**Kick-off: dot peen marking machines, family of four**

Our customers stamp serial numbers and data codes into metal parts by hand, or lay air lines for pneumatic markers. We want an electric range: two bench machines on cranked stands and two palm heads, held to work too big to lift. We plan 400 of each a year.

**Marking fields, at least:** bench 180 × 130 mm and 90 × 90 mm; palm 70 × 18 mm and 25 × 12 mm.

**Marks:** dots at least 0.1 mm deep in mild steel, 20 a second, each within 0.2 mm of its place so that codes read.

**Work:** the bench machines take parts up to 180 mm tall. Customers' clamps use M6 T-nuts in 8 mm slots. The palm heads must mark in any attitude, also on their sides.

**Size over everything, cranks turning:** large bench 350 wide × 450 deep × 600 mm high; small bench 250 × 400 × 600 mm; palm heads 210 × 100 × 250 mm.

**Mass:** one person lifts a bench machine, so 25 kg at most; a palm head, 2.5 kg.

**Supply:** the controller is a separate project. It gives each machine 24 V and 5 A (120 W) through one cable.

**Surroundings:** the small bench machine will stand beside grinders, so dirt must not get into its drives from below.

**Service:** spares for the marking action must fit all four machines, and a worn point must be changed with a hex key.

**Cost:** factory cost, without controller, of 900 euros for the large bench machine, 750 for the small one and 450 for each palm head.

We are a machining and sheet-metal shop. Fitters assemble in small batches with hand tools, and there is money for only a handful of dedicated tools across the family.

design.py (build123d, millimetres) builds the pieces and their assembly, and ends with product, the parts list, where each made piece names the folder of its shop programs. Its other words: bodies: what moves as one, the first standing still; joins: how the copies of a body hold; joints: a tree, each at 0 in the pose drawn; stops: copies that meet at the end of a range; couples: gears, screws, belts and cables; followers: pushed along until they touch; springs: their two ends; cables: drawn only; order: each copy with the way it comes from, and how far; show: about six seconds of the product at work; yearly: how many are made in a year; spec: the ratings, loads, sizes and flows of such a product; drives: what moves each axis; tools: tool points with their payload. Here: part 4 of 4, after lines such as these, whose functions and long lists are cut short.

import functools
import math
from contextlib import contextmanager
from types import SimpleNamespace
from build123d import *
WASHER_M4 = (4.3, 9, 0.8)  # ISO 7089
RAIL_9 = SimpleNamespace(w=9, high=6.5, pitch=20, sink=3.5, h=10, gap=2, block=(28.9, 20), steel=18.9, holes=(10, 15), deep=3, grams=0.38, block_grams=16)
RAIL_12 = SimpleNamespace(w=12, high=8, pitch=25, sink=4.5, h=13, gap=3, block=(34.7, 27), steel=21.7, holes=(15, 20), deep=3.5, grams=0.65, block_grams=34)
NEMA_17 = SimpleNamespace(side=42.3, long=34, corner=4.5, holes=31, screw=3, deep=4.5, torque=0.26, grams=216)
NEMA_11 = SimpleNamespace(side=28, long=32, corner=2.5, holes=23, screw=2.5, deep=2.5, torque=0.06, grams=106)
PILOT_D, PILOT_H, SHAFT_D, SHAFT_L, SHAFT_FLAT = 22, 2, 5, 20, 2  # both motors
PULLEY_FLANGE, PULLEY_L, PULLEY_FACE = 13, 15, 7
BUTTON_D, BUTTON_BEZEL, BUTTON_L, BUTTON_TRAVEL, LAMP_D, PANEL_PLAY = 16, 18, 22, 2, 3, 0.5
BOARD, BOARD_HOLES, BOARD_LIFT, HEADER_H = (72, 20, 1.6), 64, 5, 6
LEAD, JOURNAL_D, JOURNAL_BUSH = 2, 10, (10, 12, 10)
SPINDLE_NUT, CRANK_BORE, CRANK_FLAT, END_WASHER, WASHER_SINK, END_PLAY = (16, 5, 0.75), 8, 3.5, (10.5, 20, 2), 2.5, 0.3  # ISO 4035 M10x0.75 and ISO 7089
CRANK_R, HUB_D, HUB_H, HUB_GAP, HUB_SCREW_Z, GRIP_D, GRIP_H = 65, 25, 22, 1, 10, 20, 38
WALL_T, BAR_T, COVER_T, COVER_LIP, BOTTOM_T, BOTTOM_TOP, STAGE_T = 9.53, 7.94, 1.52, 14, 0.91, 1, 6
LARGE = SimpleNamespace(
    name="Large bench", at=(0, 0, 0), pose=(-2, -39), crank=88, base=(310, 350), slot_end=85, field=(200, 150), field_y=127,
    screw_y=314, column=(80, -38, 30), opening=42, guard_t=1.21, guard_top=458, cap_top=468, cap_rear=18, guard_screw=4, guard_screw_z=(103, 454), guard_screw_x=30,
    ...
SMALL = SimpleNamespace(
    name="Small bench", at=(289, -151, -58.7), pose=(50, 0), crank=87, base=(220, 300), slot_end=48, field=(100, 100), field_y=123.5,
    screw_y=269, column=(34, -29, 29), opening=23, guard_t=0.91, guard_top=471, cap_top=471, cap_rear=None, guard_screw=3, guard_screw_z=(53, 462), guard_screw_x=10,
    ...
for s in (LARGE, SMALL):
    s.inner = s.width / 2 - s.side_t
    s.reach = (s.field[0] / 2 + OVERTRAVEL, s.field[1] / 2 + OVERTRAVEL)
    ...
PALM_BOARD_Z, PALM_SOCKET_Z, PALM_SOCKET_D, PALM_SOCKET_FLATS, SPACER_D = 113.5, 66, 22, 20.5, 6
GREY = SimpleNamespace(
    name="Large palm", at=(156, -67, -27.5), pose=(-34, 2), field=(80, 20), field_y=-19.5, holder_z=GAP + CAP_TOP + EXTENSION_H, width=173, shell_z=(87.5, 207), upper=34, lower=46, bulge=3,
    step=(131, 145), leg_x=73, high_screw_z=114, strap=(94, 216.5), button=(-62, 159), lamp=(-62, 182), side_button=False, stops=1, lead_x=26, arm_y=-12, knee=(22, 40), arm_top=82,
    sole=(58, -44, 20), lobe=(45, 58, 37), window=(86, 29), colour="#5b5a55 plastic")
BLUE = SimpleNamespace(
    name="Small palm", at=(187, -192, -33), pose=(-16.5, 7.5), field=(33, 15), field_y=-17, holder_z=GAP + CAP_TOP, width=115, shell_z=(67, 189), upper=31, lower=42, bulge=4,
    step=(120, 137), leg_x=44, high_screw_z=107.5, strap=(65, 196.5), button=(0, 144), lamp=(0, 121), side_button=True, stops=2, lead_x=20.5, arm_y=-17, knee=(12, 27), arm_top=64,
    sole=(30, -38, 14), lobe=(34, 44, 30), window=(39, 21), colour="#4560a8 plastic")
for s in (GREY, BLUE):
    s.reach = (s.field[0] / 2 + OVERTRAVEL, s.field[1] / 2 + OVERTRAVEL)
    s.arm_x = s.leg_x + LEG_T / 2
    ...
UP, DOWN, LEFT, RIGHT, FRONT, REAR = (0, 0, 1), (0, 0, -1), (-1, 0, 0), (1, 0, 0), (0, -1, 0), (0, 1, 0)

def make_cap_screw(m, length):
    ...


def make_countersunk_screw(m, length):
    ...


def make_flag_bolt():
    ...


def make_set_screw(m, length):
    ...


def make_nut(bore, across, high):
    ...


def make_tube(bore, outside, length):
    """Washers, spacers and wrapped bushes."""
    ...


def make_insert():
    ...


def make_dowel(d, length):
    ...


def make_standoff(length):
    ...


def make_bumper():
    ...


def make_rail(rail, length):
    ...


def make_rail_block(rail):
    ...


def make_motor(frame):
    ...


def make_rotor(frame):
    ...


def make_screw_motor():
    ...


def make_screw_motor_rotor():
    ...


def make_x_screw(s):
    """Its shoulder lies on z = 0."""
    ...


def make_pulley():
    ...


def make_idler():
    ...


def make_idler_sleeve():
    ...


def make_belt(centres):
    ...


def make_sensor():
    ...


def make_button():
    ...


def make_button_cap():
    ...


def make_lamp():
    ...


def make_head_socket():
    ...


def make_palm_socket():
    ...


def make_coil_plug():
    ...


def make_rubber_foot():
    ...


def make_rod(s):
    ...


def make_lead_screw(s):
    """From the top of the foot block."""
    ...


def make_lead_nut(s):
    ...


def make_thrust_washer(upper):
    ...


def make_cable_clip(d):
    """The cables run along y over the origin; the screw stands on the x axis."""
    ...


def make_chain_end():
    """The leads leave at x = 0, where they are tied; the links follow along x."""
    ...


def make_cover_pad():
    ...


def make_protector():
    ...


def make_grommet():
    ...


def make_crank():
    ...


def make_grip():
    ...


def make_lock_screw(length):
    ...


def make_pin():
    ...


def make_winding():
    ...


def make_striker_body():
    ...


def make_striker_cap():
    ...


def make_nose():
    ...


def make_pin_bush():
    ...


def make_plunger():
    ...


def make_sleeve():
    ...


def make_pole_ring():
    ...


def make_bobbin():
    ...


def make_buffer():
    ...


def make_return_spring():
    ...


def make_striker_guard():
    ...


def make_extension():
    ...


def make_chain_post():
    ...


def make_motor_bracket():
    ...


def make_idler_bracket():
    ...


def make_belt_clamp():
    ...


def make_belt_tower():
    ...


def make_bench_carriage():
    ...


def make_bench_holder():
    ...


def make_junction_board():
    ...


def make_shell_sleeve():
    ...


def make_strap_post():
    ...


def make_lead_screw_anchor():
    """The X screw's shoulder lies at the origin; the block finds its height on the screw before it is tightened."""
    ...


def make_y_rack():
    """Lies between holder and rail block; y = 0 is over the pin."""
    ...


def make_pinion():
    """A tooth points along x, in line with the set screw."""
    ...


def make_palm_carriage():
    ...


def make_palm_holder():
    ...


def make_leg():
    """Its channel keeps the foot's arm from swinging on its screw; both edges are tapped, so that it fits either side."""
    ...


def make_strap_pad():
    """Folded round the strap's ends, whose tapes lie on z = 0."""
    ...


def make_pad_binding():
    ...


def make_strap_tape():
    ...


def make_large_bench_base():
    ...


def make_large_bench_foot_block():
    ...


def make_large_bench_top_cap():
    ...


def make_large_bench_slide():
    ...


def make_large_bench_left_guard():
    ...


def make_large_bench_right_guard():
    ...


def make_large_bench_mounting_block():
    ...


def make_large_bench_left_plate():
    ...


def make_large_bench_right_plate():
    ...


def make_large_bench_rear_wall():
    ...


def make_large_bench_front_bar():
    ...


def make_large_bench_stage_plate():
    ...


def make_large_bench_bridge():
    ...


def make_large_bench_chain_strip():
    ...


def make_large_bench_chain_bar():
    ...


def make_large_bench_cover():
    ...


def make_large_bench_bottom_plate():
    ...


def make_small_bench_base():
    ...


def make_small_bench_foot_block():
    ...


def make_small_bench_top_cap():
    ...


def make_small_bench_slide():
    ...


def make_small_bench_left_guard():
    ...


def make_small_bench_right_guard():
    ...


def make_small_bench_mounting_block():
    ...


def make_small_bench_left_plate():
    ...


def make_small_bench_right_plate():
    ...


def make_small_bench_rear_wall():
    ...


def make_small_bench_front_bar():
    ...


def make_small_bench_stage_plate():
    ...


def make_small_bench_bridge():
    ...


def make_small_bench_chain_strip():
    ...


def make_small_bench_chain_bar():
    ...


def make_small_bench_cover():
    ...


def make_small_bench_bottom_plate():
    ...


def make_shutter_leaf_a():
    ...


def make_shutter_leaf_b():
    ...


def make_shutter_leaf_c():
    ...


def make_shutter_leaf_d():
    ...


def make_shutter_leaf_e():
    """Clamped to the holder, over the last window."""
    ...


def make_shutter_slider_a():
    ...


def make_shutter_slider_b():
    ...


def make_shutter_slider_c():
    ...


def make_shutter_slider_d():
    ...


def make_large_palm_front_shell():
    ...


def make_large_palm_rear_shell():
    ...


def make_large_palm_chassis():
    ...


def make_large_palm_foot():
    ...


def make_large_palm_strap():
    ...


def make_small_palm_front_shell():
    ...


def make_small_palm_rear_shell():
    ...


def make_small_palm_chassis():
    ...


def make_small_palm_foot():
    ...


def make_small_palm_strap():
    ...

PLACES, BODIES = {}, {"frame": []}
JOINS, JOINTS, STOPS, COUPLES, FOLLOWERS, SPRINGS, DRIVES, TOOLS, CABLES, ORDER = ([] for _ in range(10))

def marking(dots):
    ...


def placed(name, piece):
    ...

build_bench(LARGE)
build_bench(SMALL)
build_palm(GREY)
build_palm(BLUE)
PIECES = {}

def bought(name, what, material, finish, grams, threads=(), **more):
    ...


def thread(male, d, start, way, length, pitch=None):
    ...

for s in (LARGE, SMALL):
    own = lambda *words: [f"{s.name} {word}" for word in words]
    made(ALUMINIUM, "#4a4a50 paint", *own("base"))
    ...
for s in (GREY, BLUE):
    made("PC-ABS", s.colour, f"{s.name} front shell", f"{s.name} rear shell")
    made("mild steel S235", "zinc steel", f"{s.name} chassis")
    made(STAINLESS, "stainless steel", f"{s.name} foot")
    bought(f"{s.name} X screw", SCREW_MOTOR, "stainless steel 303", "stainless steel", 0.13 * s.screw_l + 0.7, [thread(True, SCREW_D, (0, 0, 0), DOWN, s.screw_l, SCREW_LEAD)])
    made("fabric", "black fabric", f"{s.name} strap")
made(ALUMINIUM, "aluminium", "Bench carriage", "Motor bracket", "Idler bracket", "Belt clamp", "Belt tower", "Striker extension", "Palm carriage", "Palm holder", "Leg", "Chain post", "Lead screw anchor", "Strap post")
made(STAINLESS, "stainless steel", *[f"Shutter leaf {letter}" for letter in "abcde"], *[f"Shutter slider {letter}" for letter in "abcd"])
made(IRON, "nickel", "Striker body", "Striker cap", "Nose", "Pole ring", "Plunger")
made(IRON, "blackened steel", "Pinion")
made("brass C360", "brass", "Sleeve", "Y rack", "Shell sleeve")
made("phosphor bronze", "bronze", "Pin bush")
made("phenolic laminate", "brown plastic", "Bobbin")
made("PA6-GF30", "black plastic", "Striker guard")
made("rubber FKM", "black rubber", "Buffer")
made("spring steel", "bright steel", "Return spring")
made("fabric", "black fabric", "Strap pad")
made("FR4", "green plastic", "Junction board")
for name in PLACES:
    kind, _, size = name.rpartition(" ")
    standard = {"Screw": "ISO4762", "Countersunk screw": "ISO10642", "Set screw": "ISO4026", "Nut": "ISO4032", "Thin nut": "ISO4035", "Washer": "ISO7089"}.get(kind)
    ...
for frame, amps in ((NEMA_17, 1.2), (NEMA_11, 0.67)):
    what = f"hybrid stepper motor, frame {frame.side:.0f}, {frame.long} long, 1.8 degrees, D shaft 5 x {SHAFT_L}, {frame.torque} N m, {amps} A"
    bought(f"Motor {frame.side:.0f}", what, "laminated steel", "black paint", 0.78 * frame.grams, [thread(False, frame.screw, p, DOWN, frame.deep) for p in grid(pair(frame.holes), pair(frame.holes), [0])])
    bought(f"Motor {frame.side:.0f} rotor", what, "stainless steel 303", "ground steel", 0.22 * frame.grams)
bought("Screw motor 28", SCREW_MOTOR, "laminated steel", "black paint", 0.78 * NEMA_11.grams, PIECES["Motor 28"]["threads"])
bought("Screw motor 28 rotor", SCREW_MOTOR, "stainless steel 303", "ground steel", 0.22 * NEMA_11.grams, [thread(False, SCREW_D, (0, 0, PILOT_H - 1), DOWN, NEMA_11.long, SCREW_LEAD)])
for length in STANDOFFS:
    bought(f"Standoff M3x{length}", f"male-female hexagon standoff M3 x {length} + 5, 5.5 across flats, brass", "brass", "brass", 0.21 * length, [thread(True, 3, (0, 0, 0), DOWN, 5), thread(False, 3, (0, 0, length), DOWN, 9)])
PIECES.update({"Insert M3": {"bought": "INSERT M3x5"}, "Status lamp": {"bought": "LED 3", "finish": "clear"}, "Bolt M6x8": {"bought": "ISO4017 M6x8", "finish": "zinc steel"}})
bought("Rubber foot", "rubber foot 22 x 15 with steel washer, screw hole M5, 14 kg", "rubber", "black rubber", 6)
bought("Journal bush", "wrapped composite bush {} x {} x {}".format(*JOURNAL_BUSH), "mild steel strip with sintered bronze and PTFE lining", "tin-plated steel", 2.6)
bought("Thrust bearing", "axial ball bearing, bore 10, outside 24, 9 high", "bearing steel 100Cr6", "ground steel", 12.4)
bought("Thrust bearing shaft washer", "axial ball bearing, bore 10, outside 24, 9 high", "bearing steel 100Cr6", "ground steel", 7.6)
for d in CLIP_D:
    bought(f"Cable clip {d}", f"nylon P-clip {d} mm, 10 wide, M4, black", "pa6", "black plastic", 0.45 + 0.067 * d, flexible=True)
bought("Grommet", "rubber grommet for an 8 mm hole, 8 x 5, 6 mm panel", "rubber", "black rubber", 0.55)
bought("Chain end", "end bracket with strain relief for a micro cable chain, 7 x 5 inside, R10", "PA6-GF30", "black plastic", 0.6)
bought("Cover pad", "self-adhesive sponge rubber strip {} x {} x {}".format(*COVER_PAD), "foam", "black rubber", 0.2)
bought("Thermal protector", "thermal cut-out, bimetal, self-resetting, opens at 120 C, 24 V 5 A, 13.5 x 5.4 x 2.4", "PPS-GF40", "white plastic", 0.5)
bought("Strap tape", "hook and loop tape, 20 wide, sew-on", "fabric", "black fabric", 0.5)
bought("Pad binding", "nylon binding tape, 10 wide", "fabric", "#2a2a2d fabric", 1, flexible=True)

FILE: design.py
bought("Crank", "crank handle 65 with revolving grip, steel hub, bore 8", "PA6-GF30", "#6a6a72 plastic", 45,
       [thread(False, 5, (CRANK_BORE / 2 * way[0], CRANK_BORE / 2 * way[1], HUB_SCREW_Z), way, 8) for way in (LEFT, REAR)])
bought("Crank grip", "crank handle 65 with revolving grip, steel hub, bore 8", "PA6-GF30", "#5c5c63 plastic", 12)
bought("Bumper", "stop pin 6 x 9.5 with M3 stud, urethane-sleeved", "steel", "black plastic", 1.2, [thread(True, 3, (0, 0, 0), DOWN, 4)])
bought("Home sensor", "inductive proximity sensor 20 x 8 x 6, side sensing, 24 V NPN, 2.5 mm range", "PBT-GF30", "#d98a1e plastic", 4)
bought("Pulley", "timing pulley GT2, 16 teeth, 6 mm belt, bore 5", "aluminium 6061", "aluminium", 3.3, [thread(False, 3, Vector(way) * SHAFT_D / 2 + (0, 0, PULLEY_L - 3), way, 4) for way in (RIGHT, REAR)])
bought("Idler", "toothed idler GT2, 16 teeth, 6 mm belt, on ball bearings, bore 3", "aluminium 6061", "aluminium", 2)
bought("Idler sleeve", "toothed idler GT2, 16 teeth, 6 mm belt, on ball bearings, bore 3", "bearing steel", "ground steel", 1.5)
bought("Head socket", "square-flange circular connector, 18 pins, keyed: 24 V 5 A power inlet and signals, with crimped harness", "zinc", "nickel", 32)
bought("Palm socket", "circular panel connector M22 with two flats, 18 pins, keyed: 24 V 5 A power inlet and signals, with crimped harness", "brass", "nickel", 28, [thread(True, PALM_SOCKET_D, (0, 0, 0), DOWN, 11, 1)])
bought("Socket nut", "fine-thread lock ring M22x1, 25 across flats", "brass", "nickel", 4, [thread(False, PALM_SOCKET_D, (0, 0, 0), UP, 3, 1)])
bought("Start button", "panel push button 16 mm, momentary, flush, short body, 3 A", "stainless steel 304", "dark grey paint", 12, [thread(True, BUTTON_D, (0, 0, 0), DOWN, 15, 1)])
bought("Start button cap", "panel push button 16 mm, momentary, flush, short body, 3 A", "PC", "#56b8ea plastic", 0.8)
bought("Button nut", "fine-thread lock ring M16x1, 19 across flats", "brass", "nickel", 2.6, [thread(False, BUTTON_D, (0, 0, 0), UP, 2.5, 1)])
bought("Coil plug", "keyed two-pole plug and screw-down socket, 5 A", "PA6", "white plastic", 3)
bought("Board spacer", f"round spacer M3 x {BOARD_LIFT}, bore 3.2, outside 6, nylon", "pa6", "natural white nylon", 0.12)
bought("Tray spacer", "aluminium round spacer M3 x 7, plain, outside 6", "aluminium 6061", "aluminium", 0.38)
bought("Marking pin", "carbide marking pin 3 x 40, 90 degree point, with a non-magnetic cap of stainless steel 304", "tungsten carbide", "dark grey metal", 4.6)
bought("Solenoid coil", "solenoid coil, 530 turns of enamelled copper wire 0.315, class H, 24 V, 6.2 ohm, 15% duty", "copper", "copper", 20)  # wound here from bought wire, drawn as one ring

if __name__ == "__main__":
    assembly = Compound(children=[
        *placed("Large bench base", make_large_bench_base()),  # Large bench base
        *placed("Rubber foot", make_rubber_foot()),  # Rubber foot
        *placed("Large bench foot block", make_large_bench_foot_block()),  # Large bench foot block
        *placed("Journal bush", make_tube(*JOURNAL_BUSH)),  # Journal bush
        *placed("Large bench rod", make_rod(LARGE)),  # Large bench rod
        *placed("Large bench slide", make_large_bench_slide()),  # Large bench slide
        *placed("Rod bush 20", make_tube(*LARGE.bush)),  # Rod bush 20
        *placed("Large bench lead nut", make_lead_nut(LARGE)),  # Large bench lead nut
        *placed("Large bench lead screw", make_lead_screw(LARGE)),  # Large bench lead screw
        *placed("Large bench top cap", make_large_bench_top_cap()),  # Large bench top cap
        *placed("Thrust bearing", make_thrust_washer(False)),  # Thrust bearing
        *placed("Thrust bearing shaft washer", make_thrust_washer(True)),  # Thrust bearing shaft washer
        *placed("Crank", make_crank()),  # Crank
        *placed("Crank grip", make_grip()),  # Crank grip
        *placed("Large bench left guard", make_large_bench_left_guard()),  # Large bench left guard
        *placed("Large bench right guard", make_large_bench_right_guard()),  # Large bench right guard
        *placed("Large bench mounting block", make_large_bench_mounting_block()),  # Large bench mounting block
        *placed("Large bench stage plate", make_large_bench_stage_plate()),  # Large bench stage plate
        *placed("Rail 12x186", make_rail(RAIL_12, 186)),  # Rail 12x186
        *placed("Block on rail 12x186", make_rail_block(RAIL_12)),  # Block on rail 12x186
        *placed("Bumper", make_bumper()),  # Bumper
        *placed("Large bench bridge", make_large_bench_bridge()),  # Large bench bridge
        *placed("Rail 12x236", make_rail(RAIL_12, 236)),  # Rail 12x236
        *placed("Block on rail 12x236", make_rail_block(RAIL_12)),  # Block on rail 12x236
        *placed("Home sensor", make_sensor()),  # Home sensor
        *placed("Cable clip 3", make_cable_clip(3)),  # Cable clip 3
        *placed("Bench carriage", make_bench_carriage()),  # Bench carriage
        *placed("Large bench chain strip", make_large_bench_chain_strip()),  # Large bench chain strip
        *placed("Chain end", make_chain_end()),  # Chain end
        *placed("Idler sleeve", make_idler_sleeve()),  # Idler sleeve
        *placed("Idler", make_idler()),  # Idler
        *placed("Large bench X belt", make_belt(LARGE.belts[0])),  # Large bench X belt
        *placed("Belt clamp", make_belt_clamp()),  # Belt clamp
        *placed("Motor bracket", make_motor_bracket()),  # Motor bracket
        *placed("Motor 42", make_motor(NEMA_17)),  # Motor 42
        *placed("Motor 42 rotor", make_rotor(NEMA_17)),  # Motor 42 rotor
        *placed("Pulley", make_pulley()),  # Pulley
        *placed("Belt tower", make_belt_tower()),  # Belt tower
        *placed("Chain post", make_chain_post()),  # Chain post
        *placed("Large bench rear wall", make_large_bench_rear_wall()),  # Large bench rear wall
        *placed("Head socket", make_head_socket()),  # Head socket
        *placed("Large bench chain bar", make_large_bench_chain_bar()),  # Large bench chain bar
        *placed("Large bench front bar", make_large_bench_front_bar()),  # Large bench front bar
        *placed("Idler bracket", make_idler_bracket()),  # Idler bracket
        *placed("Board spacer", make_tube(3.2, SPACER_D, BOARD_LIFT)),  # Board spacer
        *placed("Junction board", make_junction_board()),  # Junction board
        *placed("Cable clip 6", make_cable_clip(6)),  # Cable clip 6
        *placed("Large bench Y belt", make_belt(LARGE.belts[1])),  # Large bench Y belt
        *placed("Large bench holder", make_bench_holder()),  # Large bench holder
        *placed("Large bench cover", make_large_bench_cover()),  # Large bench cover
        *placed("Large bench bottom plate", make_large_bench_bottom_plate()),  # Large bench bottom plate
        *placed("Large bench left plate", make_large_bench_left_plate()),  # Large bench left plate
        *placed("Start button", make_button()),  # Start button
        *placed("Start button cap", make_button_cap()),  # Start button cap
        *placed("Button nut", make_nut(BUTTON_D, 19, 2.5)),  # Button nut
        *placed("Status lamp", make_lamp()),  # Status lamp
        *placed("Large bench right plate", make_large_bench_right_plate()),  # Large bench right plate
        *placed("Coil plug", make_coil_plug()),  # Coil plug
        *placed("Striker body", make_striker_body()),  # Striker body
        *placed("Nose", make_nose()),  # Nose
        *placed("Pin bush", make_pin_bush()),  # Pin bush
        *placed("Return spring", make_return_spring()),  # Return spring
        *placed("Marking pin", make_pin()),  # Marking pin
        *placed("Bobbin", make_bobbin()),  # Bobbin
        *placed("Solenoid coil", make_winding()),  # Solenoid coil
        *placed("Thermal protector", make_protector()),  # Thermal protector
        *placed("Pole ring", make_pole_ring()),  # Pole ring
        *placed("Sleeve", make_sleeve()),  # Sleeve
        *placed("Plunger", make_plunger()),  # Plunger
        *placed("Buffer", make_buffer()),  # Buffer
        *placed("Striker cap", make_striker_cap()),  # Striker cap
        *placed("Striker guard", make_striker_guard()),  # Striker guard
        *placed("Striker extension", make_extension()),  # Striker extension
        *placed("Small bench base", make_small_bench_base()),  # Small bench base
        *placed("Small bench foot block", make_small_bench_foot_block()),  # Small bench foot block
        *placed("Small bench rod", make_rod(SMALL)),  # Small bench rod
        *placed("Small bench slide", make_small_bench_slide()),  # Small bench slide
        *placed("Rod bush 12", make_tube(*SMALL.bush)),  # Rod bush 12
        *placed("Small bench lead nut", make_lead_nut(SMALL)),  # Small bench lead nut
        *placed("Small bench lead screw", make_lead_screw(SMALL)),  # Small bench lead screw
        *placed("Small bench top cap", make_small_bench_top_cap()),  # Small bench top cap
        *placed("Small bench left guard", make_small_bench_left_guard()),  # Small bench left guard
        *placed("Small bench right guard", make_small_bench_right_guard()),  # Small bench right guard
        *placed("Small bench mounting block", make_small_bench_mounting_block()),  # Small bench mounting block
        *placed("Small bench stage plate", make_small_bench_stage_plate()),  # Small bench stage plate
        *placed("Rail 9x130", make_rail(RAIL_9, 130)),  # Rail 9x130
        *placed("Block on rail 9x130", make_rail_block(RAIL_9)),  # Block on rail 9x130
        *placed("Small bench bridge", make_small_bench_bridge()),  # Small bench bridge
        *placed("Small bench chain strip", make_small_bench_chain_strip()),  # Small bench chain strip
        *placed("Rail 12x136", make_rail(RAIL_12, 136)),  # Rail 12x136
        *placed("Block on rail 12x136", make_rail_block(RAIL_12)),  # Block on rail 12x136
        *placed("Small bench X belt", make_belt(SMALL.belts[0])),  # Small bench X belt
        *placed("Small bench rear wall", make_small_bench_rear_wall()),  # Small bench rear wall
        *placed("Small bench chain bar", make_small_bench_chain_bar()),  # Small bench chain bar
        *placed("Small bench front bar", make_small_bench_front_bar()),  # Small bench front bar
        *placed("Cover pad", make_cover_pad()),  # Cover pad
        *placed("Small bench Y belt", make_belt(SMALL.belts[1])),  # Small bench Y belt
        *placed("Shutter leaf e", make_shutter_leaf_e()),  # Shutter leaf e
        *placed("Small bench holder", make_bench_holder()),  # Small bench holder
        *placed("Small bench cover", make_small_bench_cover()),  # Small bench cover
        *placed("Shutter leaf d", make_shutter_leaf_d()),  # Shutter leaf d
        *placed("Shutter leaf c", make_shutter_leaf_c()),  # Shutter leaf c
        *placed("Shutter leaf b", make_shutter_leaf_b()),  # Shutter leaf b
        *placed("Shutter leaf a", make_shutter_leaf_a()),  # Shutter leaf a
        *placed("Shutter slider a", make_shutter_slider_a()),  # Shutter slider a
        *placed("Shutter slider b", make_shutter_slider_b()),  # Shutter slider b
        *placed("Shutter slider c", make_shutter_slider_c()),  # Shutter slider c
        *placed("Shutter slider d", make_shutter_slider_d()),  # Shutter slider d
        *placed("Tray spacer", make_tube(3.2, SPACER_D, SMALL.stage_top - STAGE_T - BOTTOM_TOP)),  # Tray spacer
        *placed("Small bench bottom plate", make_small_bench_bottom_plate()),  # Small bench bottom plate
        *placed("Small bench left plate", make_small_bench_left_plate()),  # Small bench left plate
        *placed("Small bench right plate", make_small_bench_right_plate()),  # Small bench right plate
        *placed("Large palm chassis", make_large_palm_chassis()),  # Large palm chassis
        *placed("Rail 9x110", make_rail(RAIL_9, 110)),  # Rail 9x110
        *placed("Block on rail 9x110", make_rail_block(RAIL_9)),  # Block on rail 9x110
        *placed("Large palm X screw", make_x_screw(GREY)),  # Large palm X screw
        *placed("Screw motor 28", make_screw_motor()),  # Screw motor 28
        *placed("Screw motor 28 rotor", make_screw_motor_rotor()),  # Screw motor 28 rotor
        *placed("Lead screw anchor", make_lead_screw_anchor()),  # Lead screw anchor
        *placed("Palm carriage", make_palm_carriage()),  # Palm carriage
        *placed("Grommet", make_grommet()),  # Grommet
        *placed("Motor 28", make_motor(NEMA_11)),  # Motor 28
        *placed("Motor 28 rotor", make_rotor(NEMA_11)),  # Motor 28 rotor
        *placed("Pinion", make_pinion()),  # Pinion
        *placed("Rail 9x50", make_rail(RAIL_9, 50)),  # Rail 9x50
        *placed("Block on rail 9x50", make_rail_block(RAIL_9)),  # Block on rail 9x50
        *placed("Y rack", make_y_rack()),  # Y rack
        *placed("Palm holder", make_palm_holder()),  # Palm holder
        *placed("Leg", make_leg()),  # Leg
        *placed("Strap post", make_strap_post()),  # Strap post
        *placed("Large palm rear shell", make_large_palm_rear_shell()),  # Large palm rear shell
        *placed("Shell sleeve", make_shell_sleeve()),  # Shell sleeve
        *placed("Large palm strap", make_large_palm_strap()),  # Large palm strap
        *placed("Strap pad", make_strap_pad()),  # Strap pad
        *placed("Pad binding", make_pad_binding()),  # Pad binding
        *placed("Strap tape", make_strap_tape()),  # Strap tape
        *placed("Palm socket", make_palm_socket()),  # Palm socket
        *placed("Socket nut", make_nut(PALM_SOCKET_D, 25, 3)),  # Socket nut
        *placed("Large palm front shell", make_large_palm_front_shell()),  # Large palm front shell
        *placed("Large palm foot", make_large_palm_foot()),  # Large palm foot
        *placed("Small palm chassis", make_small_palm_chassis()),  # Small palm chassis
        *placed("Rail 9x63", make_rail(RAIL_9, 63)),  # Rail 9x63
        *placed("Block on rail 9x63", make_rail_block(RAIL_9)),  # Block on rail 9x63
        *placed("Small palm X screw", make_x_screw(BLUE)),  # Small palm X screw
        *placed("Small palm rear shell", make_small_palm_rear_shell()),  # Small palm rear shell
        *placed("Small palm strap", make_small_palm_strap()),  # Small palm strap
        *placed("Small palm front shell", make_small_palm_front_shell()),  # Small palm front shell
        *placed("Small palm foot", make_small_palm_foot()),  # Small palm foot
        *placed("Bolt M6x8", make_flag_bolt()),  # Bolt M6x8
        *placed("Countersunk screw M2x4", make_countersunk_screw(2, 4)),  # Countersunk screw M2x4
        *placed("Countersunk screw M2x6", make_countersunk_screw(2, 6)),  # Countersunk screw M2x6
        *placed("Countersunk screw M4x16", make_countersunk_screw(4, 16)),  # Countersunk screw M4x16
        *placed("Dowel 3x6", make_dowel(3, 6)),  # Dowel 3x6
        *placed("Dowel 3x10", make_dowel(3, 10)),  # Dowel 3x10
        *placed("Dowel 3x24", make_dowel(3, 24)),  # Dowel 3x24
        *placed("Dowel 5x16", make_dowel(5, 16)),  # Dowel 5x16
        *placed("Insert M3", make_insert()),  # Insert M3
        *placed("Lock screw M5x12", make_lock_screw(12)),  # Lock screw M5x12
        *placed("Lock screw M5x20", make_lock_screw(20)),  # Lock screw M5x20
        *placed("Nut M3", make_nut(3, 5.5, 2.4)),  # Nut M3
        *placed("Screw M2.5x5", make_cap_screw(2.5, 5)),  # Screw M2.5x5
        *placed("Screw M2.5x6", make_cap_screw(2.5, 6)),  # Screw M2.5x6
        *placed("Screw M2.5x8", make_cap_screw(2.5, 8)),  # Screw M2.5x8
        *placed("Screw M3x5", make_cap_screw(3, 5)),  # Screw M3x5
        *placed("Screw M3x6", make_cap_screw(3, 6)),  # Screw M3x6
        *placed("Screw M3x8", make_cap_screw(3, 8)),  # Screw M3x8
        *placed("Screw M3x10", make_cap_screw(3, 10)),  # Screw M3x10
        *placed("Screw M3x12", make_cap_screw(3, 12)),  # Screw M3x12
        *placed("Screw M3x14", make_cap_screw(3, 14)),  # Screw M3x14
        *placed("Screw M3x16", make_cap_screw(3, 16)),  # Screw M3x16
        *placed("Screw M3x20", make_cap_screw(3, 20)),  # Screw M3x20
        *placed("Screw M3x40", make_cap_screw(3, 40)),  # Screw M3x40
        *placed("Screw M4x8", make_cap_screw(4, 8)),  # Screw M4x8
        *placed("Screw M4x10", make_cap_screw(4, 10)),  # Screw M4x10
        *placed("Screw M4x12", make_cap_screw(4, 12)),  # Screw M4x12
        *placed("Screw M4x16", make_cap_screw(4, 16)),  # Screw M4x16
        *placed("Screw M4x25", make_cap_screw(4, 25)),  # Screw M4x25
        *placed("Screw M5x16", make_cap_screw(5, 16)),  # Screw M5x16
        *placed("Screw M5x20", make_cap_screw(5, 20)),  # Screw M5x20
        *placed("Screw M5x25", make_cap_screw(5, 25)),  # Screw M5x25
        *placed("Screw M6x25", make_cap_screw(6, 25)),  # Screw M6x25
        *placed("Screw M8x20", make_cap_screw(8, 20)),  # Screw M8x20
        *placed("Screw M8x25", make_cap_screw(8, 25)),  # Screw M8x25
        *placed("Set screw M3x3", make_set_screw(3, 3)),  # Set screw M3x3
        *placed("Set screw M3x4", make_set_screw(3, 4)),  # Set screw M3x4
        *placed("Set screw M5x8", make_set_screw(5, 8)),  # Set screw M5x8
        *placed("Standoff M3x20", make_standoff(20)),  # Standoff M3x20
        *placed("Standoff M3x30", make_standoff(30)),  # Standoff M3x30
        *placed("Thin nut M10x0.75", make_nut(JOURNAL_D, *SPINDLE_NUT[:2])),  # Thin nut M10x0.75
        *placed("Washer M4", make_tube(*WASHER_M4)),  # Washer M4
        *placed("Washer M10", make_tube(*END_WASHER)),  # Washer M10
    ])

product = {
    "name": "Electric dot peen markers: two bench machines and two palm heads",
    "yearly": 400,  # of each of the four, an estimate
    "pieces": PIECES,
    "bodies": BODIES,
    "joins": JOINS,  # the screws in a head and in a striker are set with medium threadlocker, but for the four in a palm's plastic shells, which have a dry nylon patch; neither is listed
    "joints": JOINTS,
    "stops": STOPS,
    "couples": COUPLES,
    "followers": FOLLOWERS,
    "springs": SPRINGS,
    # A stepper's peak is its holding torque at the pulley's or pinion's radius, its rating half of that; the palm's X screw gives 55% of it, and is rated at its top speed.
    # Held on its side, a palm head lifts 6.7 N with X or 3.3 N with Y. Without current the X motor's detent holds 13 N through its screw.
    "drives": DRIVES,
    "tools": TOOLS,
    # Supply of each machine: a 24 V, 5 A adapter feeds its controller, a box of its own that holds the drivers and the stop circuit, which cuts motors and coil.
    # One 18-core cable ends at the head's socket; the harness goes on to the junction board, and from its keyed plugs:
    #   X motor, Y motor: 4 cores each, from two 24 V chopper drivers at 1.2 A (bench) or 0.67 A (palm)
    #   coil: 2 cores, 24 V pulses of 6 ms from the MOSFET stage, 3.9 A at most and 1.4 A rms (its 15% duty allows 1.5), through the board's slow 2 A fuse and its clamp diode, the coil plug, and the cut-out on the winding, which opens at 120 C
    #   X sensor, Y sensor: 3 cores each, 24 V, 10 mA, NPN into the home inputs
    #   panel: the start button into the start input; the lamp on 24 V, 5 mA, through the board's resistor
    "cables": CABLES,  # a motor's or a sensor's cores are drawn as one cable, the harness's as three, and their plugs as part of the board
    "order": ORDER,
    "show": marking([(0.6, 0.8), (0.1, -0.8), (-0.4, 0.8), (-0.9, -0.8), (-0.2, 0), (0.9, -0.5)]),
    "spec": {"grams": 33000, "volts": 24, "watts": 120},
}
